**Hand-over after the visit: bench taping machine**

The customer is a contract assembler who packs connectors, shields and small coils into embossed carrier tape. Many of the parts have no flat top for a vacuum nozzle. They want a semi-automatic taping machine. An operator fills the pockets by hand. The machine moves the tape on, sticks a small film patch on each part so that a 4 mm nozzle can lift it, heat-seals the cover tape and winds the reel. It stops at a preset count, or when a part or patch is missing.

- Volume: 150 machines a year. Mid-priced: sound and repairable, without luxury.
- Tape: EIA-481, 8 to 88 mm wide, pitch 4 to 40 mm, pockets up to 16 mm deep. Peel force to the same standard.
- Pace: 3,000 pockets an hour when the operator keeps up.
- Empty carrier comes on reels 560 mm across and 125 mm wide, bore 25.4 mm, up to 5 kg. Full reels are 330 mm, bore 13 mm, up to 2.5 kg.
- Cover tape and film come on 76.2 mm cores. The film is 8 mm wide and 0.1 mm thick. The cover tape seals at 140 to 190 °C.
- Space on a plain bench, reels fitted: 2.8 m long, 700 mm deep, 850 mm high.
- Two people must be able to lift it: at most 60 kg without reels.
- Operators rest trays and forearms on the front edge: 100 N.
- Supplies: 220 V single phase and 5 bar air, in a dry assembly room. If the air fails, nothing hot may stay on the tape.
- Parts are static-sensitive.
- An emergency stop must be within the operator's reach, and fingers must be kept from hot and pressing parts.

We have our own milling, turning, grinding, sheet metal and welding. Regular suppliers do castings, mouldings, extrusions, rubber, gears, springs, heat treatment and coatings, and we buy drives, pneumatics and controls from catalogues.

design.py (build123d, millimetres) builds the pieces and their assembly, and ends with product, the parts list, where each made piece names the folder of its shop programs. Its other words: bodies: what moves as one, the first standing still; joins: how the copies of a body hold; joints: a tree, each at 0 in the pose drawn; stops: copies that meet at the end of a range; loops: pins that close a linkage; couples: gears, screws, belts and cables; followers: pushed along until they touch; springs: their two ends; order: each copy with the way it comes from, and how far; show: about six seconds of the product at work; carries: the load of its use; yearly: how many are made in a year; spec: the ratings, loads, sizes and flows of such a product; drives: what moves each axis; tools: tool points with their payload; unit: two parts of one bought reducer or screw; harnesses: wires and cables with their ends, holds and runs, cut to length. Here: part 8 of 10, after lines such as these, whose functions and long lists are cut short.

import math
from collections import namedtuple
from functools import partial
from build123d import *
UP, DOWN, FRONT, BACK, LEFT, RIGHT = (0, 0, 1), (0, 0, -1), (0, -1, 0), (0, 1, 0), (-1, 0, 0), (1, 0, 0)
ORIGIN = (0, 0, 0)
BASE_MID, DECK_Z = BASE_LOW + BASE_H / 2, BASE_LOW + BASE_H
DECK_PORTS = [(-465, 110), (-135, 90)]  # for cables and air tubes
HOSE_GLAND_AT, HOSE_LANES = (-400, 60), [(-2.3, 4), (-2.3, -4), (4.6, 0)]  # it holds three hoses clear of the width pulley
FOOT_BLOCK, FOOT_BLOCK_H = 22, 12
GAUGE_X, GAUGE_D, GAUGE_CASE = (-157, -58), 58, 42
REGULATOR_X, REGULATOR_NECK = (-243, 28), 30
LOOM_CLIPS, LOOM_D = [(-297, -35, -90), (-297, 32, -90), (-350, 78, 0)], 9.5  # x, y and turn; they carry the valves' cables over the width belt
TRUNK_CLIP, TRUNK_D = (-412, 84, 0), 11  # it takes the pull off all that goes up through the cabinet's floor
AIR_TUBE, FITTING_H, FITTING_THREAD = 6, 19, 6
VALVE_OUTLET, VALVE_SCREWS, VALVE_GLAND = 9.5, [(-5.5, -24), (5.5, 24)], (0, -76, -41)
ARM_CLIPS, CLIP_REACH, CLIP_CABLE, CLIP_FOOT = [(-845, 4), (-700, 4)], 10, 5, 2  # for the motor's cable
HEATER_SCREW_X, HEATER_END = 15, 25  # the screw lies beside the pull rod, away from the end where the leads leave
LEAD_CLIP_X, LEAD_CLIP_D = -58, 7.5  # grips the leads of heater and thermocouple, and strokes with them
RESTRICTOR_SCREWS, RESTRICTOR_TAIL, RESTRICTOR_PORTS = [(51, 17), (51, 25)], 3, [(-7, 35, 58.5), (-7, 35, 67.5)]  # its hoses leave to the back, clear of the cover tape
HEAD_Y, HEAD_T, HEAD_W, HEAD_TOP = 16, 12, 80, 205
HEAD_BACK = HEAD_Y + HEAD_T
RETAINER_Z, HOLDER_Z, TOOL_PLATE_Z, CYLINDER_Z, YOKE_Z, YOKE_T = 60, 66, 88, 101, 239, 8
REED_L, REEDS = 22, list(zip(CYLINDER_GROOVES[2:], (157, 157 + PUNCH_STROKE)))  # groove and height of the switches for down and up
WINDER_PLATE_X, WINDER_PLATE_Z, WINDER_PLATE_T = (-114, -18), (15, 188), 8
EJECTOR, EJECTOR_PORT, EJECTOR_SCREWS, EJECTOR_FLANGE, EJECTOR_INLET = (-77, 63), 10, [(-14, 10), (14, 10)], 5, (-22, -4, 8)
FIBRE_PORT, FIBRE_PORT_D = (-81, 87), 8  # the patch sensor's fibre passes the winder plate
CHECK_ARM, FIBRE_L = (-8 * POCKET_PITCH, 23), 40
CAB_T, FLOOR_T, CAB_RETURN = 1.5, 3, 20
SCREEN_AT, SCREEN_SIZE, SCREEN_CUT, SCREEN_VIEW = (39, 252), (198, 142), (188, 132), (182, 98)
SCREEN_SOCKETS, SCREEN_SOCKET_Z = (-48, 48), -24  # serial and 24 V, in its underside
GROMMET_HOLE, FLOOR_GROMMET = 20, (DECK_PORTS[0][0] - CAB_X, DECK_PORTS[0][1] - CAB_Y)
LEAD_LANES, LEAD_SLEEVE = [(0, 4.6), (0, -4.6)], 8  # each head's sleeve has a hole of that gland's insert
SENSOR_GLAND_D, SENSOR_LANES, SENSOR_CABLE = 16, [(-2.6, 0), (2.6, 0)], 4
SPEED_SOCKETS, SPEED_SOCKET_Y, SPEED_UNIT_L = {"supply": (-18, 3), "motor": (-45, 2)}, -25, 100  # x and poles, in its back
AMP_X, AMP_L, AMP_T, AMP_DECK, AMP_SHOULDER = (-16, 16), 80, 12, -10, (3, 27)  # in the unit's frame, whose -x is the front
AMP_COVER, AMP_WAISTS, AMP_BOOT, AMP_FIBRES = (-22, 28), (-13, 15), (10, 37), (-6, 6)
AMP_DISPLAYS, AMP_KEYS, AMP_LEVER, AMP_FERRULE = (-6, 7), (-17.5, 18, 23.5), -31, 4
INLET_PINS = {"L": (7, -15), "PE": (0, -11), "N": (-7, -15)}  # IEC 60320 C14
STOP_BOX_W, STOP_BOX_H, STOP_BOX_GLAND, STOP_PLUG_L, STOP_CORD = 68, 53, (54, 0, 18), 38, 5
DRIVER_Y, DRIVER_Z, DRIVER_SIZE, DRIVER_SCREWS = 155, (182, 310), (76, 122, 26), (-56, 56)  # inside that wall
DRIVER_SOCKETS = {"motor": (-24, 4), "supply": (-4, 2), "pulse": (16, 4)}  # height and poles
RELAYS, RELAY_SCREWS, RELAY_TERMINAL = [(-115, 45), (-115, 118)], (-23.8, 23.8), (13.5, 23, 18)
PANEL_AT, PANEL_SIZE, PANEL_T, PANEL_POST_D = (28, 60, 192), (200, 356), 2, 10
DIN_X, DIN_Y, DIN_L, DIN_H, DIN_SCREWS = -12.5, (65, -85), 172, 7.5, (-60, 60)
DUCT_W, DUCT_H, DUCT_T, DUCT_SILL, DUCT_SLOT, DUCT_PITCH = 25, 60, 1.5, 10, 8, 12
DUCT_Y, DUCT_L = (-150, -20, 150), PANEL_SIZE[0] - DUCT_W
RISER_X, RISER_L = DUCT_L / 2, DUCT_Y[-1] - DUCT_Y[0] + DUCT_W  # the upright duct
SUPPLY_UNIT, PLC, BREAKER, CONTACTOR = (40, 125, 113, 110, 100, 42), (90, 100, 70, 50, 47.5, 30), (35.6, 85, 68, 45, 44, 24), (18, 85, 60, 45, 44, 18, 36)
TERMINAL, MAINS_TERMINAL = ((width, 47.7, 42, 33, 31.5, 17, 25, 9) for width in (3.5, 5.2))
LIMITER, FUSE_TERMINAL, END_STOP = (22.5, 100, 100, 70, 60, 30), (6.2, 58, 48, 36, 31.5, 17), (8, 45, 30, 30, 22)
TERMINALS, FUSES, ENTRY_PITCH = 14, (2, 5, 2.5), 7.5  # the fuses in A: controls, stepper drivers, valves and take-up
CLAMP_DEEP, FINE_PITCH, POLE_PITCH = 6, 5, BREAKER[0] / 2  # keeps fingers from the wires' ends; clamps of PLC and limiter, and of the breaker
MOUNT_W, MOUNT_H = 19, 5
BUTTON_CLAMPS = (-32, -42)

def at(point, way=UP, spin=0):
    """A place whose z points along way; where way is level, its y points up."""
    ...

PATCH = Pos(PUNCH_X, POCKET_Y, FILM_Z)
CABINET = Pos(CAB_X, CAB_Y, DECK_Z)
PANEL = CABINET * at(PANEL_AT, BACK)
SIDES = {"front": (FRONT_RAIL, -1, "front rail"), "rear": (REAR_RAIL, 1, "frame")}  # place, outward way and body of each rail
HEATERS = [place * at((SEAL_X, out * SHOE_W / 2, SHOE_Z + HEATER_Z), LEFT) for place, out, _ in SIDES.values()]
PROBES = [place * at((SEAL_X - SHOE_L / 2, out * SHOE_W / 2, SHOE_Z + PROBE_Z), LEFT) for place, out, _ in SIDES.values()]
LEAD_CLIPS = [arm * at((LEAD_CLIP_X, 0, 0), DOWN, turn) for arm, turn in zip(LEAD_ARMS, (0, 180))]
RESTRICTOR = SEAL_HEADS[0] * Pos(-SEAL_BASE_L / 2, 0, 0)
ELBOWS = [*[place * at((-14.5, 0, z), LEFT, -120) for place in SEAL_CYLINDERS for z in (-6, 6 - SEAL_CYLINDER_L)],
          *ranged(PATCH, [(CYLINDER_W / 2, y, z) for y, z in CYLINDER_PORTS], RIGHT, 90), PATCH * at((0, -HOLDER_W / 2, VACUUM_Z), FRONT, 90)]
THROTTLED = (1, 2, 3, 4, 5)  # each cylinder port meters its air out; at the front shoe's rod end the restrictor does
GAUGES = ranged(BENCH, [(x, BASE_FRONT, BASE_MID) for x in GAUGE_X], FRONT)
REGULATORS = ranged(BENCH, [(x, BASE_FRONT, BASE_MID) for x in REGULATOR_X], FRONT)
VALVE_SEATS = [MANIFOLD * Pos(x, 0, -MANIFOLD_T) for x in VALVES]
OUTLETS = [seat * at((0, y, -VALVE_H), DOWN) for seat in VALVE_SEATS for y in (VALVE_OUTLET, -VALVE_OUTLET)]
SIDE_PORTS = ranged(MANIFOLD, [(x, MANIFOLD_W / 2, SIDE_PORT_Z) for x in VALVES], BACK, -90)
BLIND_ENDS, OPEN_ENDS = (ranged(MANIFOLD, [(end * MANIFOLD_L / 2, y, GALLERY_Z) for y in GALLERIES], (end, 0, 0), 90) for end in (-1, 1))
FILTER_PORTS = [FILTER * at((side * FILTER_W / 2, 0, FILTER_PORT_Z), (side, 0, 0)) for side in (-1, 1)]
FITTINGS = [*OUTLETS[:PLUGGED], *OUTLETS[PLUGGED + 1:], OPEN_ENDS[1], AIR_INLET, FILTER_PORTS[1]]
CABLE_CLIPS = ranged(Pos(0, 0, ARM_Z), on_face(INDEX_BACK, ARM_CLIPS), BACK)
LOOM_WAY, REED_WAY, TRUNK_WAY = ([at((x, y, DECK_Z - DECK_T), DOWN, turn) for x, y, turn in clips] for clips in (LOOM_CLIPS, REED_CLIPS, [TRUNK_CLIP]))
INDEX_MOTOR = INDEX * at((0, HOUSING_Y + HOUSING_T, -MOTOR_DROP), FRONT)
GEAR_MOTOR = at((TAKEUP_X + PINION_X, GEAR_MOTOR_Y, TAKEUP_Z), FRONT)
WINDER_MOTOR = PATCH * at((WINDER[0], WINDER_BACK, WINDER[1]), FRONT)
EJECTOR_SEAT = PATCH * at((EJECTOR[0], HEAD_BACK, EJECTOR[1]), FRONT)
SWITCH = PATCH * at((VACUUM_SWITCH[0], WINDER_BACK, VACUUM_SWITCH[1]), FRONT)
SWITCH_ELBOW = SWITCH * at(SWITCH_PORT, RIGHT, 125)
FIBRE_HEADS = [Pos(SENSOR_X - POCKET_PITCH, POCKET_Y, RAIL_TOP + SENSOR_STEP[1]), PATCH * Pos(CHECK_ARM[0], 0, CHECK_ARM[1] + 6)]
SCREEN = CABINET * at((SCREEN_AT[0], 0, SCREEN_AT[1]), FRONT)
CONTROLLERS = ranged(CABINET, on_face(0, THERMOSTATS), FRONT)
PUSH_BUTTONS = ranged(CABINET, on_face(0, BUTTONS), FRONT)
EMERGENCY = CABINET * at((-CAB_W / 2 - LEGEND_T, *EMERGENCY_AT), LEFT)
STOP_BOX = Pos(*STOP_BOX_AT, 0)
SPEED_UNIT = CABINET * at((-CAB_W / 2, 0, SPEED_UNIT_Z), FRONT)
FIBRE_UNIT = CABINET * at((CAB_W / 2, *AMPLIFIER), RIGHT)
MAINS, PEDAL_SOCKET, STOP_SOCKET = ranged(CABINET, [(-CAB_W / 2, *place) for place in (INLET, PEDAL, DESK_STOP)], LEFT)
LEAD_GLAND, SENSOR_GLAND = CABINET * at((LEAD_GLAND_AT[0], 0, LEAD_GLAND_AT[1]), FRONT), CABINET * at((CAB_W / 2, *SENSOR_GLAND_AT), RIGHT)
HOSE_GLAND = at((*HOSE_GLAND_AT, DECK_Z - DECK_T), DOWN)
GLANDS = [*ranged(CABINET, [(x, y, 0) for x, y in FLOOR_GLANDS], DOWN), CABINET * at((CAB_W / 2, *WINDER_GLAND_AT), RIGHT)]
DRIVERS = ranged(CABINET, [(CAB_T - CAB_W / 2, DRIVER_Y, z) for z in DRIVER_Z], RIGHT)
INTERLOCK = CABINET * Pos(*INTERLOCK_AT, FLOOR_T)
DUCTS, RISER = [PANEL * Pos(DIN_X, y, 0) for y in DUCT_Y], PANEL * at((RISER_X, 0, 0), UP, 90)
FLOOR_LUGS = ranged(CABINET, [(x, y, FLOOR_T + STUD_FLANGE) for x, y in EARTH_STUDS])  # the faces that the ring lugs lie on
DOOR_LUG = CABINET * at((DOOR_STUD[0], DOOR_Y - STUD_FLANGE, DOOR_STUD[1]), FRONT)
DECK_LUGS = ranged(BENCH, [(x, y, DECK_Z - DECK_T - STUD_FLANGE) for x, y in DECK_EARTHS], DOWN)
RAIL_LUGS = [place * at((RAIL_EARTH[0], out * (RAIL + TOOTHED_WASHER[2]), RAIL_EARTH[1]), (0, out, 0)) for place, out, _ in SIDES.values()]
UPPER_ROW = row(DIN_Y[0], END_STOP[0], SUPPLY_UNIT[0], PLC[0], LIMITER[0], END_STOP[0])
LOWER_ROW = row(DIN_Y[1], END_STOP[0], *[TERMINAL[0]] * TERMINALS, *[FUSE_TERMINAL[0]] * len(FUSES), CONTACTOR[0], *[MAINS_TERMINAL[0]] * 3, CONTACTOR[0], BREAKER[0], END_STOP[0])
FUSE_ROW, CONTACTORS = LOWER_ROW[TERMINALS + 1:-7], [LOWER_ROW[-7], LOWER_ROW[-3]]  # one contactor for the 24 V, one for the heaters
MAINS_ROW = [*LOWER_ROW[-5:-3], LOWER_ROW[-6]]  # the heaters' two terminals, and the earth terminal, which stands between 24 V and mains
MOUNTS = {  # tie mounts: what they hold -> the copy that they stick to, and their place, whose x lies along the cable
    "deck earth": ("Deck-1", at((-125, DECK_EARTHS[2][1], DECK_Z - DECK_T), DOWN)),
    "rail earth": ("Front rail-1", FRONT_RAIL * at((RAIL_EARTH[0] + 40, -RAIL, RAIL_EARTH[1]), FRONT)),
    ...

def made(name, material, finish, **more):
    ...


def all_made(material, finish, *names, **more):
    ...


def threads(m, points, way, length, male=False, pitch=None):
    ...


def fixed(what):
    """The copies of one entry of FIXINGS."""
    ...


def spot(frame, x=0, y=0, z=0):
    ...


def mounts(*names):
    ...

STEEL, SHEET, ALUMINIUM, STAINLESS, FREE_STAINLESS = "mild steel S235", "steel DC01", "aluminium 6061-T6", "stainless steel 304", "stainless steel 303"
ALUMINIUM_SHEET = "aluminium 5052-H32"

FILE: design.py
# ======== Wiring
# Mains, 220 V 1.6 A: cord -> inlet X0 with switch and fuse T4A -> breaker Q1 -> power supply G1, temperature controllers A4 and A5, and contactor K2,
#   which breaks both poles of the heaters (100 W each): live through the solid state relays V1 and V2, neutral by a bridge over the heater terminals XH1 and XH2.
# 24 V 10 A, 5.6 A drawn for long and 6.7 A at most: fuse F1, 2 A -> PLC A1, touch panel A2, limiter A3, sensors and contactor coils; through contactor K1,
#   F2, 5 A -> stepper drivers T1 (index, 2.8 A) and T2 (winder, 1.5 A), and F3, 2.5 A -> speed controller T3 (take-up, 1.2 A) and the PLC's outputs, which feed the valves.
#   A bridge joins the inputs of F2 and F3. The 0 V is bonded to the earth terminal XE (PELV, EN 60204-1); every wire in the shared ducts is insulated for 300/500 V.
# Terminals X1 to X14 have the levels S (signal), P (24 V) and M (0 V), each with clamp a above and b below. Bridges join all M, the P of X1 to X9, and the P of X10 to X14.
# PLC inputs: I0 vacuum, I1 pocket, I2 patch, I3 start, I4 stop, I5 pedal, I6 door, I7 punch down, I8 punch up, I9 shoes at temperature, I10 stop chain closed.
# PLC outputs: Q0 and Q2 index pulse and direction, Q1 winder pulse, Q3 to Q6 the valves of front shoe, rear shoe, vacuum and punch, Q7 take-up run, relay R0 the contactors.
# Stop chain: 24 V -> door switch -> emergency stop on the cabinet -> socket, plug and cord -> the operator's emergency stop box -> limiter
#   -> R0, closed from the first start until the chain opens -> both contactor coils -> 0 V. The stop button only ends the cycle.
# Thermocouples: those in the shoes go to the temperature controllers, those in the heaters to the limiter, unbroken and without ferrules; their sheaths earth their braids.
# Earth: one ring lug on each bare stud; the welded floor joins its three studs, and the deck its three; each rail earths its table through the screws.
#   The wrist strap's stud is earthed by the front beam, where its toothed washer cuts the paint.
# Air, 0.5 MPa: shut-off valve -> filter regulator -> manifold: valve 2 the ejector, 3 the punch through its throttles;
#   manifold -> the two panel regulators with their gauges -> valves 0 and 1 -> front and rear seal cylinder, with a meter-out throttle at each of their four ports.
# A clamp takes one ferrule; where a net goes on from it, both wires are crimped in one twin ferrule.
def heading(place, way):
    return tuple(round(v, 3) + 0 for v in (place * at(ORIGIN, way)).z_axis.direction)


def port(copy, by, place, point, way, **more):
    """Where a line meets a unit: point and way are in the unit's own frame."""
    return {"on": copy, "by": by, "at": spot(place, *point), "out": heading(place, way), **more}


def lug(copy, place, out):
    return {"on": copy, "by": "ring M4", "at": spot(place), "out": out, "row": heading(place, UP)}


def clip(copy, place, d):
    return {"by": copy, "at": spot(place, 0, -CLIP_REACH, d / 2 + 1), "along": heading(place, RIGHT)}


def gland(copy, place, lane=(0, 0), z=6, **more):
    return {"by": copy, "at": spot(place, *lane, z), "along": heading(place, UP), **more}


def tie(name, d):
    place = MOUNTS[name][1]
    return {"tie": mounts(name)[0], "at": spot(place, 0, 0, MOUNT_H + d / 2), "along": heading(place, RIGHT)}


def cable(kind, d, start, finish, *cores, **more):
    return {"kind": kind, "d": d, "from": start, "to": finish, **({"cores": cores} if cores else {}), **more}


def harness(name, after, *parts, **more):
    """Gathers the ends, holds, runs, wires and cables of its parts."""
    whole = {"name": name, "after": after}
    for part in (*parts, more):
        for key, items in part.items():
            whole[key] = {**whole.get(key, {}), **items} if key in ("ends", "holds") else [*whole.get(key, []), *items]
    return whole


# The steps after which lines are laid
RAILS_ON, HEADS_ON, STATION_ON, CABINET_ON, PLATE_BUILT, PLATE_IN = (fixed(what)[-1] for what in ("rear rail earth", "restrictor", "sensor arm", "driver nuts", "ducts", "door switch"))

# ---- Clamps in the cabinet: each has a name, its end, the corners of the way from there to a duct, in the mounting plate's frame, and that way's cover
Clamp = namedtuple("Clamp", "name end way cover", defaults=[{}])
ABOVE, UNDER, FERRULE_IN, SLOT_PLAY, LANE = 1, -1, 2, 1.6, 1.2
RISER_OUT = RISER_X + DUCT_W / 2 + 4  # where wires from the walls turn toward the upright duct
SUPPLY_CLAMPS = {ABOVE: "- - PE N L", UNDER: "M1 M2 P1 P2 -"}
PLC_CLAMPS = {ABOVE: "L+ M FE RC R0 R1 2L+ Q3 Q4 Q5 Q6 Q7 Q0 2M Q2 3M Q1 4M", UNDER: "1M I0 I1 I2 I3 I4 I5 I6 I7 I8 I9 I10 I11 I12 I13 A B SG"}
LIMITER_CLAMPS = {ABOVE: "L+ M 13 14", UNDER: "1+ 1- 2+ 2-"}
BREAKER_CLAMPS, POLE_CLAMPS, COIL_CLAMPS = {UNDER: "1 3", ABOVE: "2 4"}, {ABOVE: "1 3", UNDER: "2 4"}, {ABOVE: "A1 A2"}


def on_panel(point):
    return spot(PANEL.inverse(), *point)


def slot(place, middle=0, play=0):
    """The nearest way between a duct's fingers."""
    centre = middle + DUCT_PITCH * round((place - middle) / DUCT_PITCH)
    return min(max(place, centre - play), centre + play)


def entry(name, copy, place, device, side, x=0, tier=0):
    """A clamp above or under a rail device, x from its middle."""
    width, high, _, _, _, *tiers = device
    clamp = port(copy, "ferrule", place, (width / 2 + x, side * (high / 2 - FERRULE_IN), DIN_H + tiers[tier]), (0, side, 0), after=PLATE_IN)
    x, y, z = on_panel(clamp["at"])
    duct = min(DUCT_Y, key=lambda middle: abs(middle - y))
    return Clamp(name, clamp, [(slot(x, DIN_X, SLOT_PLAY), duct + side * reach, z) for reach in (-DUCT_W / 2 - 1, LANE * (round(x) % 3))])


def marked(tag, copy, place, device, rows, pitch, mark, tier=0):
    """The clamp that bears this mark."""
    side, marks = next((side, row.split()) for side, row in rows.items() if mark in row.split())
    return entry(f"{tag}:{mark}", copy, place, device, side, pitch * (marks.index(mark) - (len(marks) - 1) / 2), tier)


supply = partial(marked, "G1", "Power supply-1", UPPER_ROW[1], SUPPLY_UNIT, SUPPLY_CLAMPS, ENTRY_PITCH)
plc = partial(marked, "A1", "PLC-1", UPPER_ROW[2], PLC, PLC_CLAMPS, FINE_PITCH)
limiter = partial(marked, "A3", "Temperature limiter-1", UPPER_ROW[3], LIMITER, LIMITER_CLAMPS, FINE_PITCH)
breaker = partial(marked, "Q1", "Circuit breaker-1", LOWER_ROW[-2], BREAKER, BREAKER_CLAMPS, POLE_PITCH)


def contactor(k, mark):
    coil = mark.startswith("A")
    return marked(f"K{k}", f"Contactor-{k}", CONTACTORS[k - 1], CONTACTOR, COIL_CLAMPS if coil else POLE_CLAMPS, ENTRY_PITCH, mark, int(coil))


def terminal(k, level, side=UNDER):
    return entry(f"X{k}:{level}{'ab'[side < 0]}", f"Terminal-{k}", LOWER_ROW[k], TERMINAL, side, tier="SPM".index(level))


def fuse(k, side):
    return entry(f"F{k}:{'ab'[side < 0]}", f"Fuse terminal-{k}", FUSE_ROW[k - 1], FUSE_TERMINAL, side)


def heater_terminal(k, level, side=UNDER):
    """Its PE level is earthed by its foot on the rail."""
    return entry(f"XH{k}:{level}{'ab'[side < 0]}", f"Heater terminal-{k}", MAINS_ROW[k - 1], MAINS_TERMINAL, side, tier=("L", "N", "PE").index(level))


def earth_terminal(level, side):
    return entry(f"XE:{level}{'ab'[side < 0]}", "Earth terminal-1", MAINS_ROW[2], MAINS_TERMINAL, side, tier=level - 1)


def beside(name, clamp, *moves):
    """A clamp beside the plate, whose wire makes these moves and then goes to a slot of the upright duct."""
    corners = [on_panel(sum(map(Vector, moves[:k + 1]), Vector(clamp["at"]))) for k in range(len(moves))]
    x, y, z = corners[-1]
    y, z = slot(max(y, DUCT_Y[0] + 1)), min(max(z, DUCT_SILL + 15), DUCT_H - 8)
    return Clamp(name, clamp, [*corners, (min(RISER_OUT, x - 10), y, z), (RISER_X + 4, y, z)])


def inlet(mark):
    x, y = INLET_PINS[mark]
    return beside(f"X0:{mark}", port("Mains inlet-1", "spade 4.8", MAINS, (x, y, -24), DOWN), (22 - x / 4, 0, 0), (0, -56 + x / 2, 0))


def relay(k, number):
    """1 and 2 switch the load, and their wires are sleeved where they lie by the input's; 3 and 4 are its plus and minus."""
    (x, y, z), (across, along) = RELAY_TERMINAL, {1: (1, 1), 2: (-1, 1), 3: (-1, -1), 4: (1, -1)}[number]
    clamp = port(f"Solid state relay-{k}", "ferrule", CABINET * Pos(*RELAYS[k - 1], FLOOR_T), (across * x, along * y, z + 1.5), (across, 0, 0))
    return beside(f"V{k}:{number}", clamp, (14.5 * across, 0, 0), (0, 0, 21 - 1.5 * across))._replace(cover={"cover": "sleeve"} if number < 3 else {})


def controller(k, number):
    """1 and 2 drive the relay, 5 and 6 take the thermocouple, 7 and 8 are the alarm contact, 11 and 12 the mains."""
    column, row = divmod(number - 1, 6)
    clamp = port(f"Temperature controller-{k}", "ferrule", CONTROLLERS[k - 1], (17.5 - 35 * column, 6.2 * (2.5 - row), -79), DOWN)
    return beside(f"A{3 + k}:{number}", clamp, (0, 13 + 8 * column + 3 * (row % 2), 0))


def emergency(number):
    side = 3 - 2 * number
    clamp = port("Emergency stop contacts-1", "ferrule", EMERGENCY, (0, side * (19 - CLAMP_DEEP), -39), (0, side, 0))
    return beside(f"S3:{number}", clamp, (0, 0, 11 * side), (16, 12, 0))


def socket_pin(tag, copy, place, number):
    """Soldered, under heat-shrink sleeve."""
    side = 2 * number - 3
    return beside(f"{tag}:{number}", port(copy, "solder", place, (3.8 * side, 0, -14), DOWN), (10, 0, 0), (25, 2.5 * side - 9, 0))


pedal, desk_stop = partial(socket_pin, "XP", "Pedal socket-1", PEDAL_SOCKET), partial(socket_pin, "XS", "Stop socket-1", STOP_SOCKET)


def driver(k, socket, **more):
    """Its angled plugs lead the wires toward the upright duct."""
    y, poles = DRIVER_SOCKETS[socket]
    plug = port(f"Stepper driver-{k}", f"pluggable 5.08 {poles}", DRIVERS[k - 1], (-DRIVER_SIZE[0] / 2, y, DRIVER_SIZE[2] / 2), LEFT, row=UP, exit=RIGHT,
                keyed=f"coding pins for T{k} {socket}", **more)
    return beside(f"T{k} {socket}", plug, (45, -8, 0))


def mark(clamp):
    return clamp.name.partition(":")[2]


def pair(name, *clamps):
    """Two wires that stay together until just before their clamps."""
    return Clamp(name, {**clamps[0].end, "pins": {mark(clamp): clamp.end["at"] for clamp in clamps}}, clamps[0].way)


def strip(name, point, way, *corners):
    """Here a jacket ends; its cores go on along way."""
    return Clamp(name, {"by": "strip", "at": spot(PANEL, *point), "along": heading(PANEL, way), "pitch": 0.6}, corners)


def junction(y, depth, x=RISER_X):
    """Here wires leave a trunk in the upright duct."""
    return Clamp(f"upright {y:+.0f}", {"at": spot(PANEL, x, y, depth), "along": UP}, [])


def duct_at(x, y, z):
    level = [f"Wiring duct-{k}" for k, middle in enumerate(DUCT_Y, 1) if abs(y - middle) < DUCT_W / 2 and abs(x - DIN_X) < DUCT_L / 2]
    return "Upright duct-1" if abs(x - RISER_X) < DUCT_W / 2 else level[0] if level else None


def bent(a, b, *between, **more):
    """A run bent by hand from a to b; it is counted to the duct that holds most of it."""
    corners = [*a.way, *between, *b.way[::-1]]
    whole = [Vector(point) for point in (on_panel(a.end["at"]), *corners, on_panel(b.end["at"]))]
    passed = [duct_at(*(p + (q - p).normalized() * mm)) for p, q in zip(whole, whole[1:]) for mm in range(round((q - p).length))]
    duct = max(dict.fromkeys(passed), key=passed.count)
    return {"via": [a.name, 0, *[spot(PANEL, *point) for point in corners], b.name], **({"in": duct} if duct and passed.count(duct) > 0.52 * len(passed) else {"dressed": True}),
            **a.cover, **more}


def height(clamp):
    """Where its wire meets the upright duct."""
    y = clamp.way[-1][1]
    return next((middle for middle in DUCT_Y if abs(y - middle) < DUCT_W / 2), y)


def trunk(depth, clamps, **more):
    """These clamps' wires lie together in the upright duct, at this depth."""
    clamps = sorted(clamps, key=height)
    heights = [height(clamp) for clamp in (clamps[1], *clamps[1:-1], clamps[-2])]
    taps = [junction(y, depth) for y in dict.fromkeys(heights)]
    branches = [bent(clamp, junction(y, depth), **more) for clamp, y in zip(clamps, heights)]
    return {"ends": {clamp.name: clamp.end for clamp in clamps}, "holds": {tap.name: tap.end for tap in taps}, "runs": [*branches, *[bent(a, b, **more) for a, b in zip(taps, taps[1:])]]}


def net(name, wire, amps, *clamps, pin="1"):
    """A wire from each clamp to the next; pin is its pole in a plug."""
    return [(a, b, [name, *[f"{clamp.name}.{mark(clamp) or pin}" for clamp in (a, b)], wire, amps]) for a, b in zip(clamps, clamps[1:])]


def ducted(depth, *nets, **more):
    """A wire that stays in one duct goes straight from clamp to clamp; the others form a trunk."""
    wires = [wire for wires in nets for wire in wires]
    near = [(a, b) for a, b, _ in wires if height(a) == height(b) and max(a.way[-1][0], b.way[-1][0]) < RISER_X]
    far = trunk(depth, {clamp.name: clamp for a, b, _ in wires if (a, b) not in near for clamp in (a, b)}.values())
    return {**far, "ends": {clamp.name: clamp.end | more for a, b, _ in wires for clamp in (a, b)},
            "runs": [*far["runs"], *[bent(a, b) for a, b in near]], "wires": [wire for _, _, wire in wires]}


def landed(kind, d, start, end, size, *cores, parting=None):
    """A cable whose jacket goes from start to end, and whose cores go on to their clamps; a core is net, pin, clamp, colour and amps."""
    clamps = {clamp.name: clamp for _, _, clamp, _, _ in cores}.values()
    return {"ends": {clamp.name: clamp.end for clamp in (end, *clamps)}, "runs": [bent(parting or end, clamp) for clamp in clamps],
            "cables": [cable(kind, d, start, end.name, *[[name, pin, f"{start}/{pin}", colour, amps] for name, pin, _, colour, amps in cores])],
            "wires": [[name, f"{end.name}.{start}/{pin}", f"{clamp.name}.{mark(clamp) or pin}", f"{size} {colour}", amps] for name, pin, clamp, colour, amps in cores]}


LIVE, NEUTRAL, SWITCHED, EARTH = "0.75 mm2 brown", "0.75 mm2 light blue", "0.75 mm2 black", "1.5 mm2 green-yellow"
PLUS, MINUS, SIGNAL, CHAIN = (f"0.5 mm2 {colour}" for colour in ("red", "white", "dark blue", "violet"))
INPUTS = {1: ("VACUUM", "I0"), 2: ("POCKET", "I1"), 3: ("PATCH", "I2"), 6: ("PEDAL", "I5"), 8: ("PUNCH_DOWN", "I7"), 9: ("PUNCH_UP", "I8")}  # by terminal
OUTPUTS = {10: ("FRONT_SHOE", "Q3"), 11: ("REAR_SHOE", "Q4"), 12: ("EJECTOR", "Q5"), 13: ("PUNCH", "Q6"), 14: ("TAKE_UP", "Q7")}
INPUT_A, VALVE_A, HEATER_A, COIL_A, PROBE_A = 0.01, 0.125, 0.45, 0.1, 0.001
REED_CABLE, FIBRE_CABLE, EARTH_WIRE = 2.8, 3, 3
DOOR_CLAMPS = pair("X7", terminal(7, "S"), terminal(7, "P"))

# ---- Single wires in the ducts; the mains lie lowest, and the signals furthest from them
HARNESSES = [
    harness("Mains and earth", PLATE_IN,
            ducted(12, net("L", LIVE, 1.6, inlet("L"), breaker("1")), net("N", NEUTRAL, 1.6, inlet("N"), breaker("3")),
                   net("L1", LIVE, 0.7, breaker("2"), supply("L")), net("L1", LIVE, 0.05, supply("L"), controller(1, 11), controller(2, 11)),
                   net("N1", NEUTRAL, 0.7, breaker("4"), supply("N")), net("N1", NEUTRAL, 0.05, supply("N"), controller(1, 12), controller(2, 12)),
                   net("L1", LIVE, 2 * HEATER_A, breaker("2"), contactor(2, "1")), *[net("L2", LIVE, HEATER_A, contactor(2, "2"), relay(k, 1)) for k in (1, 2)],
                   net("N1", NEUTRAL, 2 * HEATER_A, breaker("4"), contactor(2, "3")), net("N2", NEUTRAL, 2 * HEATER_A, contactor(2, "4"), heater_terminal(2, "N", ABOVE)),
                   *[net(f"HEAT{k}", SWITCHED, HEATER_A, relay(k, 2), heater_terminal(k, "L", ABOVE)) for k in (1, 2)],
                   net("PE", EARTH, 0, earth_terminal(1, ABOVE), supply("PE")), net("PE", "0.75 mm2 green-yellow", 0, earth_terminal(3, UNDER), plc("FE")),
                   net("PE>0V", EARTH, 0, earth_terminal(3, ABOVE), terminal(13, "M", ABOVE))),
            ends={"X0:PE": inlet("PE").end, "inlet stud": lug("Earth stud-4", FLOOR_LUGS[0], LEFT), "plate stud": lug("Earth stud-5", FLOOR_LUGS[1], FRONT), "XE:1b": earth_terminal(1, UNDER).end},
            runs=[{"via": ["X0:PE", 0, (-614, 254, 284), (-614, 274, 284), (-614, 274, 221), "inlet stud"], "dressed": True},
                  {"via": ["plate stud", 0, (-485, 176.5, 222), "XE:1b"], "dressed": True}],
            wires=[["PE", "X0:PE.PE", "inlet stud.1", EARTH], ["PE", "plate stud.1", "XE:1b.1b", EARTH]]),
    harness("24 V supply", PLATE_BUILT,
            ducted(22, net("24V", "1.5 mm2 red", 0.9, supply("P1"), fuse(1, ABOVE)), net("24V", "1.5 mm2 red", 4.7, supply("P2"), contactor(1, "3")),
                   net("0V", "1.5 mm2 white", 5.6, supply("M1"), terminal(10, "M", ABOVE)),
                   net("24V_CONTROL", "0.75 mm2 red", 0.9, fuse(1, UNDER), terminal(4, "P")),
                   net("24V_CONTROL", PLUS, 0.2, terminal(1, "P", ABOVE), plc("L+")), net("0V", MINUS, 0.2, terminal(4, "M", ABOVE), plc("M")),
                   net("24V_CONTROL", PLUS, 0.1, terminal(2, "P", ABOVE), limiter("L+")), net("0V", MINUS, 0.1, terminal(2, "M", ABOVE), limiter("M")),
                   net("0V", MINUS, 0.1, terminal(3, "M", ABOVE), plc("1M")),
                   net("24V_SWITCHED", "1.5 mm2 red", 4.7, contactor(1, "4"), fuse(2, UNDER)),
                   net("24V_VALVES", "0.75 mm2 red", 1.7, fuse(3, ABOVE), terminal(13, "P", ABOVE)), net("24V_VALVES", PLUS, 0.55, terminal(11, "P", ABOVE), plc("2L+")), after=PLATE_BUILT)),
    harness("Driver supply", CABINET_ON,
            ducted(27, *[net("24V_MOTORS", "0.75 mm2 red", amps, fuse(2, ABOVE), driver(k, "supply"), pin="2") for k, amps in ((1, 2), (2, 1))],
                   *[net("0V", "0.75 mm2 white", amps, terminal(10 + k, "M", ABOVE), driver(k, "supply")) for k, amps in ((1, 2), (2, 1))])),
    harness("Stop chain", PLATE_IN,
            ducted(33, net("DOOR", CHAIN, 2 * COIL_A, terminal(7, "S", ABOVE), emergency(1)), net("DOOR", CHAIN, INPUT_A, terminal(7, "S", ABOVE), plc("I6")),
                   net("STOP1", CHAIN, 2 * COIL_A, emergency(2), desk_stop(1)), net("STOP2", CHAIN, 2 * COIL_A, desk_stop(2), limiter("13")),
                   net("CHAIN", CHAIN, 2 * COIL_A, limiter("14"), plc("RC")), net("CHAIN", CHAIN, INPUT_A, limiter("14"), plc("I10")),
                   net("COILS", CHAIN, 2 * COIL_A, plc("R0"), contactor(2, "A1"), contactor(1, "A1")),
                   *[net("0V", MINUS, COIL_A, contactor(k, "A2"), terminal(6 + k, "M", ABOVE)) for k in (1, 2)]),
            ends={"S4": port("Door switch-1", "lead", INTERLOCK, (0, -17, 8), FRONT), "X7": DOOR_CLAMPS.end},
            runs=[{"via": ["S4", 0, (-445, 225, 226), (-416, 190, 226), (-416, 176.5, 226), (-416, 176.5, 274), "X7"], "dressed": True}],
            wires=[["24V_CONTROL", "X7.Pb", "S4.1", PLUS, 2 * COIL_A], ["DOOR", "S4.2", "X7.Sb", CHAIN, 2 * COIL_A]]),
    harness("Signals", PLATE_IN,
            ducted(40, *[net(name, SIGNAL, VALVE_A if 10 <= k <= 13 else INPUT_A, terminal(k, "S", ABOVE), plc(pin)) for k, (name, pin) in (INPUTS | OUTPUTS).items()],
                   net("24V_CONTROL", PLUS, INPUT_A, terminal(6, "P"), pedal(1)), net("PEDAL", SIGNAL, INPUT_A, pedal(2), terminal(6, "S")),
                   net("24V_CONTROL", PLUS, INPUT_A, terminal(3, "P", ABOVE), controller(2, 7)), net("REAR_HOT", SIGNAL, INPUT_A, controller(2, 8), controller(1, 7)),
                   net("BOTH_HOT", SIGNAL, INPUT_A, controller(1, 8), plc("I9")),
                   *[net(f"FIRE{k}{sign}", f"0.5 mm2 {colour}", 0.02, controller(k, n), relay(k, n + 2)) for k in (1, 2) for n, sign, colour in ((1, "+", "orange"), (2, "-", "grey"))])),
]

# ---- The cabinet's front: plugged before the plate goes in, and drawn through the grommet behind the middle duct; the D-sub's shell earths the serial cable's screen
SCREEN_FEED = [(f"A2 supply.{pin}", *lead) for pin, lead in enumerate(
    [("24V_CONTROL", terminal(6, "P", ABOVE), PLUS, 0.25), ("0V", terminal(6, "M", ABOVE), MINUS, 0.25), ("PE", earth_terminal(2, ABOVE), "0.75 mm2 green-yellow", 0)], 1)]
BUTTON_FEED = [(f"S{k}.{pin}", name, clamp, wire, INPUT_A) for k, signal in ((1, "START"), (2, "STOP"))
               for pin, name, clamp, wire in ((1, "24V_CONTROL", terminal(3 + k, "P", ABOVE), PLUS), (2, signal, plc(f"I{2 + k}"), SIGNAL))]
DECK_STRIP, FRONT_STRIP = (strip("duct", (DIN_X, y, 9), UP, (DIN_X, y, 17)) for y in DUCT_Y[:2])
HARNESSES += [harness(
    "Front panel", CABINET_ON,
    *[{"ends": {clamp.name: clamp.end}, "runs": [bent(FRONT_STRIP, clamp)], "wires": [[name, pin, f"{clamp.name}.{mark(clamp)}", wire, amps]]} for pin, name, clamp, wire, amps in SCREEN_FEED + BUTTON_FEED],
    landed("3x0.14 screened twisted pair RS-485 cable", 4, "A2 serial", FRONT_STRIP, "0.14 mm2",
           ("RS485-", "1", plc("B"), "white", INPUT_A), ("RS485+", "2", plc("A"), "brown", INPUT_A), ("RS485_GND", "5", plc("SG"), "green", INPUT_A)),
    ends={**{name: port("Touch panel-1", by, SCREEN, (x, 0.3 - SCREEN_CUT[1] / 2, SCREEN_SOCKET_Z), FRONT, row=RIGHT)
             for name, by, x in zip(("A2 serial", "A2 supply"), ("D-sub 9", "pluggable 5.08 3"), SCREEN_SOCKETS)},
          **{f"S{k}": port(f"Button body-{k}", "ferrule", place, (0, 9.5, sum(BUTTON_CLAMPS) / 2), BACK, pins={str(n): spot(place, 0, 9.5, z) for n, z in enumerate(BUTTON_CLAMPS, 1)})
             for k, place in enumerate(PUSH_BUTTONS, 1)}},
    holds={"plate": gland("Plate grommet-1", DUCTS[1], z=-PANEL_T / 2, after=PLATE_IN)},
    runs=[["A2 serial", 135, (-498, 112, 338), (-474, 114, 362), "plate"], ["A2 supply", 105, (-445, 114, 362), (-470, 122, 378), "plate"],
          {"via": ["S1", 85, (-490, 124, 372), "plate"], "cover": "twisted"}, {"via": ["S2", 90, (-450, 126, 372), "plate"], "cover": "twisted"}, ["plate", 10, "duct"]])]


# ---- Motors; the glands earth their cables' screens all round
def phases(name, plug, amps):
    return [(f"{name}_{phase}", str(pin), plug or str(pin), colour, amps) for pin, (phase, colour) in enumerate((("A+", "black"), ("A-", "green"), ("B+", "red"), ("B-", "blue")), 1)]


def speed_plug(socket):
    x, poles = SPEED_SOCKETS[socket]
    return port("Speed controller-1", f"pluggable 5.08 {poles}", SPEED_UNIT, (x, SPEED_SOCKET_Y, -SPEED_UNIT_L), DOWN, row=RIGHT, exit=DOWN)


PULSES = [("INDEX_PULSE", "Q0", "2M", "T1", 1, "yellow"), ("INDEX_WAY", "Q2", "3M", "T1", 3, "grey"), ("WINDER_PULSE", "Q1", "4M", "T2", 1, "orange")]  # net, PLC clamps, driver and pole
WINDER_LANE = (RISER_X + 4, DUCT_Y[1] - 7, 51)
WINDER_STRIP = strip("duct", (WINDER_LANE[0], 84, WINDER_LANE[2]), BACK)
SPEED_STRIP = strip("duct", (DIN_X - 2 * DUCT_PITCH, DUCT_Y[0] - 18, 28), BACK, (DIN_X - 2 * DUCT_PITCH, DUCT_Y[0] - 10, 28))
HARNESSES += [
    harness("Pulse pairs", CABINET_ON,
            trunk(46, [*[pair(f"A1 {out}", plc(out), plc(common)) for _, out, common, *_ in PULSES], driver(1, "pulse"), driver(2, "pulse")], cover="twisted"),
            wires=[[name, f"A1 {out}.{clamp}", f"{unit} pulse.{pole + n}", f"0.25 mm2 {shade}", INPUT_A] for signal, out, common, unit, pole, colour in PULSES
                   for n, (name, clamp, shade) in enumerate(((signal, out, colour), ("0V", common, "white")))]),
    harness("Index motor", CABINET_ON,
            ends={"M1": port("Index motor-1", "lead", INDEX_MOTOR, (0, 0, -56), DOWN), "T1 motor": driver(1, "motor", fitted_in_place=True).end},
            holds={"gland": gland("Cable gland-1", GLANDS[0])}, runs=[["M1", 178, (-606, 215, 146), "gland", 198, (-602, 228, 320), "T1 motor"]],
            cables=[cable("4x0.5 screened cable", 6, "M1", "T1 motor", *phases("INDEX", None, 2.8))]),
    harness("Winder motor", CABINET_ON, landed("4x0.34 screened cable", 5.4, "M2", WINDER_STRIP, "0.34 mm2", *phases("WINDER", driver(2, "motor", fitted_in_place=True), 1.5)),
            ends={"M2": port("Winder motor-1", "lead", WINDER_MOTOR, (0, 0, -40), DOWN)}, holds={"gland": gland("Cable gland-3", GLANDS[2])},
            runs=[["M2", 170, (-306, 155, 378), "gland"], {"via": ["gland", 0, spot(PANEL, -90, -24, 40), spot(PANEL, *WINDER_LANE), "duct"], "in": "Wiring duct-2"}]),
    harness("Speed controller", PLATE_IN,
            landed("3x0.5 cable", 5.4, "T3 supply", SPEED_STRIP, "0.5 mm2", *[
                (name, str(pin), terminal(14, level), colour, amps)
                for pin, (name, level, colour, amps) in enumerate((("24V_VALVES", "P", "red", 1.2), ("0V", "M", "white", 1.2), ("TAKE_UP", "S", "yellow", INPUT_A)), 1)]),
            ends={"T3 supply": speed_plug("supply")}, holds={"floor": tie("speed controller", 5.4), "gland": gland("Cable gland-2", GLANDS[1])},
            runs=[["T3 supply", 110, (-660, 196, 198), "floor", 205, (-530, 186, 184), (-475, 180, 164), "gland", 30, "duct"]]),
    harness("Take-up motor", CABINET_ON,
            ends={"M3": port("Take-up motor-1", "lead", GEAR_MOTOR, (-12, 0, -96.5), DOWN), "T3 motor": speed_plug("motor")},
            holds={"gearbox": {"tie": "Take-up motor-1", "at": spot(GEAR_MOTOR, 18 + CLIP_CABLE / 2, 0, -30), "along": FRONT}, "arm": tie("take-up arm", CLIP_CABLE),
                   **{f"clip {k}": clip(f"Cable clip-{k}", place, CLIP_CABLE) for k, place in enumerate(CABLE_CLIPS, 1)}, "unit": tie("take-up motor", CLIP_CABLE)},
            runs=[["M3", 150, (-1000, 212, 168), (-974, 180, 168), "gearbox", 104, (-972, 55, 162), "arm", 94, "clip 1", 146, "clip 2", 145, (-670, 55, 168), "unit", 115, (-706, 175, 198), "T3 motor"]],
            cables=[cable("2x0.5 cable", CLIP_CABLE, "T3 motor", "M3", ["REEL+", "1", "1", "red", 1.2], ["REEL-", "2", "2", "black", 1.2])]),
]


# ---- Seal heads: the three leads of each go in one silicone-glass sleeve from its clip through the gland, in a loop with slack for stroke and width
def seal_head(k, side, length, *loop):
    x, y, z = on_panel(spot(LEAD_GLAND, *LEAD_LANES[k - 1], -68))
    lane, depth, low = RISER_X - 7, 45 - 3 * k, 33 - 5 * k  # the thermocouples lie across the duct from the heater's cores
    sleeve_end, foot = strip("sleeve end", (x, y, z), UP), junction(DUCT_Y[0], low, RISER_X + 7)
    turn = height(controller(k, 6))
    guard_end, shoe_end = strip("limiter", (lane - 14, DUCT_Y[1], depth), LEFT), strip("controller", (lane, turn - 8, depth), BACK, (lane, turn, depth))

    def probe(start, end, name, *leads):
        """Its wires are clamped bare."""
        return landed("2x0.14 screened type K thermocouple flex cable, PTFE", 2, start, end, "0.14 mm2 PTFE",
                      *[(f"{name}{k}{sign}", pin, clamp._replace(end={**clamp.end, "by": "screw"}), colour, PROBE_A) for (pin, clamp), sign, colour in zip(leads, "+-", ("green", "white"))])

    earth = heater_terminal(k, "PE")
    earth.way.append((RISER_X / 2, DUCT_Y[0], DUCT_H - 6))  # a bight, so that it lets go last
    gap = slot(y, play=SLOT_PLAY)
    into_duct = [(x, gap, depth), (lane, gap, depth)]
    return harness(
        f"{side.capitalize()} seal head", PLATE_IN,
        landed("3x0.5 silicone flex cable", 4.5, "heater", sleeve_end, "0.5 mm2 silicone", (f"HEAT{k}", "1", heater_terminal(k, "L"), "brown", HEATER_A),
               ("N2", "2", heater_terminal(k, "N"), "blue", HEATER_A), ("PE", "3", earth, "green-yellow", 0), parting=foot),
        probe("heater", guard_end, "LIMIT", ("4", limiter(f"{k}+")), ("5", limiter(f"{k}-"))), probe("probe", shoe_end, "SHOE", ("1", controller(k, 6)), ("2", controller(k, 5))),
        ends={"heater": port(f"Heater-{k}", "lead", HEATERS[k - 1], (0, 0, HEATER_END), UP), "probe": port(f"Thermocouple-{k}", "lead", PROBES[k - 1], (0, 0, 12), UP)},
        holds={"clip": clip(f"Lead clip-{k}", LEAD_CLIPS[k - 1], LEAD_CLIP_D), "gland": gland("Lead gland-1", LEAD_GLAND, LEAD_LANES[k - 1]), foot.name: foot.end},
        runs=[["heater", 34.6, "clip"], ["probe", 22.3, "clip"], {"via": ["clip", length, *loop, "gland", 74.5, "sleeve end"], "cover": "sleeve"},
              bent(sleeve_end, foot, *[(across, gap, low) for across in (x, RISER_X + 7)]),
              bent(sleeve_end, guard_end, *into_duct, (lane, DUCT_Y[1], depth)), bent(sleeve_end, shoe_end._replace(way=[]), *into_duct)])


HARNESSES += [seal_head(1, "front", 235, (-555, -42, 290), (-598, -25, 318), (-608, 25, 322)), seal_head(2, "rear", 155, (-555, 3, 282), (-592, 28, 305))]

# ---- Under the deck: valves, reed switches and the base's earth, in one trunk through the cabinet's floor and the grommet behind the lowest duct
DECK_EARTH = earth_terminal(2, UNDER)
HARNESSES += [harness(
    "Deck loom", CABINET_ON,
    *[landed("2x0.25 cable", 4, f"Y{k}", DECK_STRIP, "0.25 mm2", (OUTPUTS[9 + k][0], "1", terminal(9 + k, "S"), "brown", VALVE_A), ("0V", "2", terminal(9 + k, "M"), "blue", VALVE_A))
      for k in (1, 2, 3, 4)],
    *[landed("2x0.14 cable", REED_CABLE, f"B{k}", DECK_STRIP, "0.14 mm2", ("24V_CONTROL", "1", terminal(7 + k, "P"), "brown", INPUT_A), (INPUTS[7 + k][0], "2", terminal(7 + k, "S"), "blue", INPUT_A))
      for k in (1, 2)],
    ends={**{f"Y{k}": port(f"Valve coil-{k}", "lead", seat, VALVE_GLAND, FRONT) for k, seat in enumerate(VALVE_SEATS, 1)},
          **{f"B{k}": port(f"Reed switch-{k}", "lead", PATCH, (x, 1.5 - HEAD_Y, z - REED_L / 2), DOWN) for k, (x, z) in enumerate(REEDS, 1)},
          "deck stud": lug("Earth stud-1", DECK_LUGS[0], LEFT), DECK_EARTH.name: DECK_EARTH.end},
    holds={"valves": {"at": (-292, -96, 146), "along": LEFT}, **{f"loom {k}": clip(f"Loom clip-{k}", place, LOOM_D) for k, place in enumerate(LOOM_WAY, 1)},
           "cylinder": tie("reeds, cylinder", CLIP_CABLE), "post": tie("reeds, post", CLIP_CABLE),
           **{f"reeds {k}": clip(f"Cable clip-{k + 2}", place, CLIP_CABLE) for k, place in enumerate(REED_WAY, 1)},
           "trunk": clip("Trunk clip-1", TRUNK_WAY[0], TRUNK_D), "floor": gland("Floor grommet-1", CABINET, FLOOR_GROMMET, FLOOR_T / 2),
           "plate": gland("Trunk grommet-1", DUCTS[0], z=-PANEL_T / 2, after=PLATE_IN)},
    runs=[*[[f"Y{k}", 21 + 19 * k, "valves"] for k in (1, 2, 3, 4)], {"via": ["valves", 100, (-308, -80, 178), "loom 1", 67.5, "loom 2", 82, "loom 3", 63, "trunk"], "cover": "ties"},
          ["B1", 80, (-220, -36, 380), (-200, -36, 372), "cylinder"], ["B2", 75, (-206, -35, 395), (-196, -32, 376), "cylinder"],
          {"via": ["cylinder", 146, (-192, 65, 355), "post", 200, (-165, 99, 255), (-141, 97, 215), (-160, 97, 190), "reeds 1", 131, "reeds 2", 83, "trunk"], "cover": "ties"},
          ["deck stud", 104, "trunk"], ["trunk", 76, (-450, 104, 194), "floor", 66, "plate", 10, "duct"], bent(DECK_STRIP, DECK_EARTH)],
    wires=[["PE", f"{DECK_EARTH.name}.{mark(DECK_EARTH)}", "deck stud.1", EARTH]])]


# ---- Sensors: their cables come down the cabinet's right wall
def sensor(name, tag, lead, lane, via, *signals):
    """It is fed at the terminal of its first signal; a signal is its terminal, pin and colour."""
    end, feed = strip("duct", on_panel(spot(SENSOR_GLAND, *SENSOR_LANES[lane], -20)), RIGHT), signals[0][0]
    return harness(
        name.capitalize(), PLATE_IN,
        landed(f"{2 + len(signals)}x0.14 cable", SENSOR_CABLE, tag, end, "0.14 mm2", ("24V_CONTROL", "1", terminal(feed, "P"), "brown", 0.05), ("0V", "3", terminal(feed, "M"), "blue", 0.05),
               *[(INPUTS[k][0], pin, terminal(k, "S"), colour, INPUT_A) for k, pin, colour in signals]),
        ends={tag: lead}, runs=[[tag, *via, "gland", 26, "duct"]],
        holds={"upper": tie(f"{name}, upper", SENSOR_CABLE), "lower": tie(f"{name}, lower", SENSOR_CABLE), "gland": gland("Sensor gland-1", SENSOR_GLAND, SENSOR_LANES[lane])})


def fibre(k, name, *via, **holds):
    """It is threaded, cut square and clamped by the amplifier's lever."""
    wall = tie("fibres", FIBRE_CABLE)
    return harness(name, CABINET_ON, holds={**holds, "wall": {**wall, "at": spot(Pos(wall["at"]), 0, (1.5 - k) * FIBRE_CABLE)}},
                   runs=[["head", *via, "wall", 90.5, "B4"]], cables=[cable("black twin-core plastic fibre", FIBRE_CABLE, "head", "B4")],
                   ends={"head": port(f"Fibre head-{k}", "lead", FIBRE_HEADS[k - 1], (0, 0, FIBRE_L / 2), UP),
                         "B4": port("Fibre amplifier-1", "spring", FIBRE_UNIT, (AMP_FIBRES[2 - k], -AMP_L / 2 - AMP_FERRULE, AMP_T / 2), FRONT)})


HARNESSES += [
    sensor("vacuum switch", "B3", port("Vacuum switch-1", "lead", SWITCH, (-11, 12, 0), DOWN), 0, [168, (-335, 120, 482), "upper", 95.5, "lower", 135, (-322, 170, 280)], (1, "4", "black")),
    sensor("amplifier", "B4", port("Fibre amplifier-1", "lead", FIBRE_UNIT, (*AMP_BOOT, AMP_T / 2), BACK), 1,
           [216, (-358, 152, 590), (-358, 226, 550), "upper", 126, "lower", 155, (-322, 205, 275)], (2, "4", "black"), (3, "2", "white")),
    fibre(1, "Pocket fibre", 305, (-125, 25, 340), (-105, 80, 305), (-135, 138, 240), "beam", 262, (-320, 135, 270), beam=tie("pocket fibre", FIBRE_CABLE)),
    fibre(2, "Patch fibre", 195, spot(PATCH, FIBRE_PORT[0], HEAD_BACK + WINDER_PLATE_T / 2, FIBRE_PORT[1]), (-335, 80, 338)),
]

# ---- Earth wires to what moves or comes off, and the two cords
HARNESSES += [
    harness("Rail earths", RAILS_ON,
            ends={"rear stud": lug("Earth stud-2", DECK_LUGS[1], RIGHT), "front stud": lug("Earth stud-3", DECK_LUGS[2], RIGHT),
                  "rear rail": lug("Rear rail-1", RAIL_LUGS[1], LEFT), "front rail": lug("Front rail-1", RAIL_LUGS[0], RIGHT)},
            holds={"deck": tie("deck earth", EARTH_WIRE), "rail": tie("rail earth", EARTH_WIRE)},
            runs=[["rear stud", 146, (-80, 33, 208), "rear rail"], ["front stud", 30, "deck", 285, (0, -68, 185), (85, -60, 205), "rail", 30, "front rail"]],
            wires=[["PE", "rear stud.1", "rear rail.1", EARTH], ["PE", "front stud.1", "front rail.1", f"{EARTH} flex"]]),
    harness("Door earth", "@door",
            ends={"floor stud": lug("Earth stud-6", FLOOR_LUGS[2], RIGHT), "door stud": lug("Door earth stud-1", DOOR_LUG, DOWN)},
            holds={"floor": tie("door earth, floor", EARTH_WIRE), "door": tie("door earth", EARTH_WIRE)},
            runs=[["floor stud", 36, "floor", 285, (-480, 270, 255), (-540, 272, 285), (-610, 276, 300), "door", 30, "door stud"]], wires=[["PE", "floor stud.1", "door stud.1", f"{EARTH} flex"]]),
    harness("Stop box cord", "Emergency stop box-1",
            ends={"XS": port("Stop socket-1", "M16 2", STOP_SOCKET, (0, 0, STOP_PLUG_L), UP, drawn="Stop plug-1"), "S5": port("Emergency stop box-1", "lead", STOP_BOX, STOP_BOX_GLAND, RIGHT)},
            holds={"floor": tie("stop cord", STOP_CORD)},
            runs=[["XS", 150, (-724, 210, 240), (-695, 210, 208), (-655, 228, 203), "floor", 1600, (-640, 340, 150), (-540, 365, 3), (440, 350, 3), (480, 310, 3), (440, 270, 3), (310, 270, 3), "S5"]],
            cables=[cable("2x0.5 cable", STOP_CORD, "XS", "S5", ["STOP1", "1", "1", "brown", 2 * COIL_A], ["STOP2", "2", "2", "blue", 2 * COIL_A])]),
    harness("Mains cord", "Emergency stop box-1",
            ends={"X0": port("Mains inlet-1", "C13", MAINS, (0, -13.5, 1), UP, row=BACK, exit=DOWN), "wall plug": {"by": "open", "at": (560, 440, 3.3), "out": LEFT}},
            runs=[["X0", 1540, (-690, 270, 120), (-640, 390, 4), (-500, 440, 4), "wall plug"]], cables=[cable("3x0.75 mains cord H05VV-F", 6.5, "X0", "wall plug", amps=1.6)]),
]


# ---- Air
def elbow(k):
    """The k-th of the cylinders' elbows; the manifold's side ports and the vacuum switch's elbow count on from them."""
    places = [*ELBOWS, *SIDE_PORTS, SWITCH_ELBOW]
    kind = [n for n in range(len(places)) if (n in THROTTLED) == (k in THROTTLED)]
    return port(f"{'Throttle' if k in THROTTLED else 'Air'} elbow-{kind.index(k) + 1}", "fitting", places[k], (18.5, 0, 12), RIGHT)


def side_port(k):
    return elbow(len(ELBOWS) + k)


def fitting(place):
    return port(f"Air fitting-{FITTINGS.index(place) + 1}", "fitting", place, (0, 0, FITTING_H), UP)


def outlet(valve, side):
    return fitting(OUTLETS[2 * valve + (side < 0)])


def regulator(k, side):
    return port(f"Regulator body-{k + 1}", "fitting", REGULATORS[k], (32 * side, 0, -32), (side, 0, 0))


def restrictor(k):
    return port("Restrictor-1", "fitting", RESTRICTOR, RESTRICTOR_PORTS[k], FRONT)


def hose(name, start, *via, d=AIR_TUBE):
    """From one push-in fitting to the last of via."""
    a, b = f"{name} in", f"{name} out"
    return {"ends": {a: start, b: via[-1]}, "runs": [[a, *via[:-1], b]], "cables": [cable(f"PU hose {d}x{4 if d == AIR_TUBE else 2.5} blue", d, a, b)]}


HARNESSES += [
    harness("Air supply", HEADS_ON,
            hose("supply", fitting(FILTER_PORTS[1]), 118, (-130, 180, 138), "beam", 114, "deck", 82, (-132, 14, 198), fitting(OPEN_ENDS[1])),
            hose("front feed", side_port(2), 275, (-212, 40, 132), (-168, 8, 120), (-160, -68, 150), regulator(0, 1)),
            hose("front set", regulator(0, -1), 226, (-300, -100, 170), (-306, -68, 144), (-290, 5, 130), (-268, 40, 146), side_port(0)),
            hose("rear feed", side_port(3), 465, (-180, 40, 136), (-60, 15, 128), (54, 0, 132), (105, -60, 160), regulator(1, 1)),
            hose("rear set", regulator(1, -1), 345, (-45, -92, 168), (-90, -30, 130), (-150, 20, 112), (-222, 42, 120), side_port(1)),
            *[hose(f"{side} gauge", port(f"Regulator body-{k + 1}", "fitting", REGULATORS[k], (0, -20, -38), FRONT), length, ((2 * REGULATOR_X[k] + x) / 3, -80, 120), (x, -55, 160),
                   port(f"Gauge case-{k + 1}", "fitting", GAUGES[k], (0, 0, -42), DOWN), d=4) for k, (side, x, length) in enumerate(zip(SIDES, GAUGE_X, (195, 165)))],
            holds={name: tie(f"supply hose, {name}", AIR_TUBE) for name in ("beam", "deck")}),
    harness("Seal air", HEADS_ON,  # the restrictor's two hoses arch over the track, with slack for the width
            hose("front down", outlet(0, -1), 255, (-310, 15, 85), (-385, 55, 115), "outer", 234, (-404, 58, 285), (-406, 15, 322), restrictor(1)),
            hose("restrictor", restrictor(0), 222, (-406, 12, 310), (-404, 50, 278), "inner", 255, (-415, 45, 125), (-462, 0, 125), elbow(0)),
            hose("front up", outlet(0, 1), 290, (-320, -3, 88), (-424, -8, 98), elbow(1)),
            hose("rear down", outlet(1, -1), 345, (-285, 25, 95), (-380, 70, 108), (-462, 66, 144), elbow(2)),
            hose("rear up", outlet(1, 1), 310, (-300, 26, 84), (-420, 50, 96), elbow(3)),
            holds={name: gland("Hose gland-1", HOSE_GLAND, lane) for name, lane in zip(("inner", "outer"), HOSE_LANES)}),

    harness("Patch air", STATION_ON,
            {**hose("punch up", outlet(3, 1), elbow(4)), "runs": [["punch up in", 190, (-170, 50, 102), "pair"], ["arm", 200, (-156, 22, 503), (-186, -10, 475), "punch up out"]]},
            {**hose("punch down", outlet(3, -1), elbow(5)), "runs": [["punch down in", 205, (-165, 40, 98), "pair"], ["arm", 195, (-160, 22, 528), "punch down out"]]},
            hose("ejector", outlet(2, -1), 228, (-232, 40, 100), (-270, 125, 125), "beam", 165, (-380, 112, 136), (-394, 68, 158), "deck", 165, (-385, 42, 290),
                 port("Ejector-1", "fitting", EJECTOR_SEAT, EJECTOR_INLET, LEFT)),
            hose("vacuum", port("Ejector-1", "fitting", EJECTOR_SEAT, ORIGIN, DOWN), 265, (-295, 84, 350), (-295, 80, 447), port("Vacuum switch-1", "fitting", SWITCH, (0, 12, 0), DOWN)),
            hose("punch vacuum", side_port(4), 170, (-262, -45, 425), elbow(6)),
            runs=[{"via": ["pair", 275, (*DECK_PORTS[1], DECK_Z), "arm"], "cover": "ties"}],
            holds={"pair": {"at": (-136, 88, 165), "along": UP}, "arm": tie("punch hoses", 2 * AIR_TUBE), "beam": tie("ejector hose", AIR_TUBE),
                   "deck": gland("Hose gland-1", HOSE_GLAND, HOSE_LANES[2])}),
]

product = {
    "name": "Semi-automatic SMD carrier tape taping machine with patch station",
    "yearly": 150,
    "pieces": {
        **all_made(STEEL, "white paint", "Front beam", "Rear beam", "Left beam", "Right beam", "Deck", "Bridge", "Outrigger",
                   "Supply plate", "Supply beam", "Supply post", "Supply brace", "Supply boss", "Cabinet floor", "Corner block", "Panel post"),
        **made("Foot block", STEEL, "white paint", threads=threads(12, [ORIGIN], UP, FOOT_BLOCK_H)),
        **all_made(STAINLESS, "polished stainless steel", "Front table", "Rear table"),
        **all_made(SHEET, "white paint", "Cabinet shell", "Cabinet roof", "Door sill", "Cabinet door", "Door stiffener"),
        **made("Door seal", "foam", "black rubber"),  # a cushion and dust strip only, as the door has vents
        **made("Mounting plate", ALUMINIUM_SHEET, "aluminium"),
        **all_made(ALUMINIUM, "aluminium", "Width block", "Carriage", "Front rail", "Rear rail", "Rail spacer", "Front bearer", "Rear bearer", "Sensor block", "Guide post",
                   "Front index plate", "Rear index plate", "Belt housing", "Inner arm", "Outer arm", "Gear case", "Gear case lid", "Drive flange", "Seal base", "Shoe carrier",
                   "Head plate", "Head post", "Head foot", "Valve manifold", "Punch holder", "Winder plate", "Waste spool", "Check arm", "Film arm", "Film disc", "Lock collar", "Cover bracket", "Rod boss"),
        **all_made(STAINLESS, "stainless steel", "Edge strip", "Ledge strip", "Guide strip", "Front pinch lever", "Rear pinch lever", "Release link", "Release crank",
                   "Tension arm", "Switch bracket", "Lead arm", "Lead guard", "Stop wedge", "Stop dog", "Sensor arm", "Brake disc"),
        **all_made("stainless steel 17-4PH", "stainless steel", "Release shaft", "Release handle"),
        **all_made(FREE_STAINLESS, "stainless steel", "Knob shaft", "Entry rod", "Guide pin", "Guide collar", "Pinch axle", "Reel arbor", "Ring spacer", "Clutch sleeve", "Pull rod"),
        **all_made("steel C45", "nickel", "Index shaft", "Pinion", "Pivot bar", "Punch retainer", "Punch guide block", "Stop block",
                   "Film spindle", "Cover spindle", "Supply spindle", "Cover rod"),
        **made("Stop yoke", "steel C45", "nickel", threads=threads(8, [ORIGIN], UP, YOKE_T)),
        **made("Pin wheel", "stainless steel 420", "stainless steel"),
        **all_made("tool steel O1", "ground steel", "Punch", "Die plate"),
        **made("Anvil", "steel C45", "blackened steel"),
        **made("Seal shoe", "tool steel H13", "ground steel"),
        **made("Seal anvil", "stainless steel 420", "ground steel"),
        **made("Shoe insulator", "mica sheet", "#c9b98f plastic"),
        **made("Head cap", "phenolic laminate", "#e39a72 plastic"),
        **made("Clutch gear", "phenolic laminate", "#8a5a34 plastic"),
        **all_made("acetal (POM)", "white plastic", "Belt idler", "Bar sleeve", "Film roller", "Film hub", "Cover hub", "Supply hub", "Supply retainer"),
        **made("Cover flange", "acrylic", "#b9dcd4 plastic"),
        **made("Film flange", "acrylic", "#3a9148 plastic"),
        **made("Pinch roller core", ALUMINIUM, "black anodised aluminium"),
        **made("Pinch tyre", "rubber PU", "#55555f plastic"),
        **made("Reel collar", "rubber PU", "light grey plastic"),
        **made("Brake felt", "felt", "grey felt"),
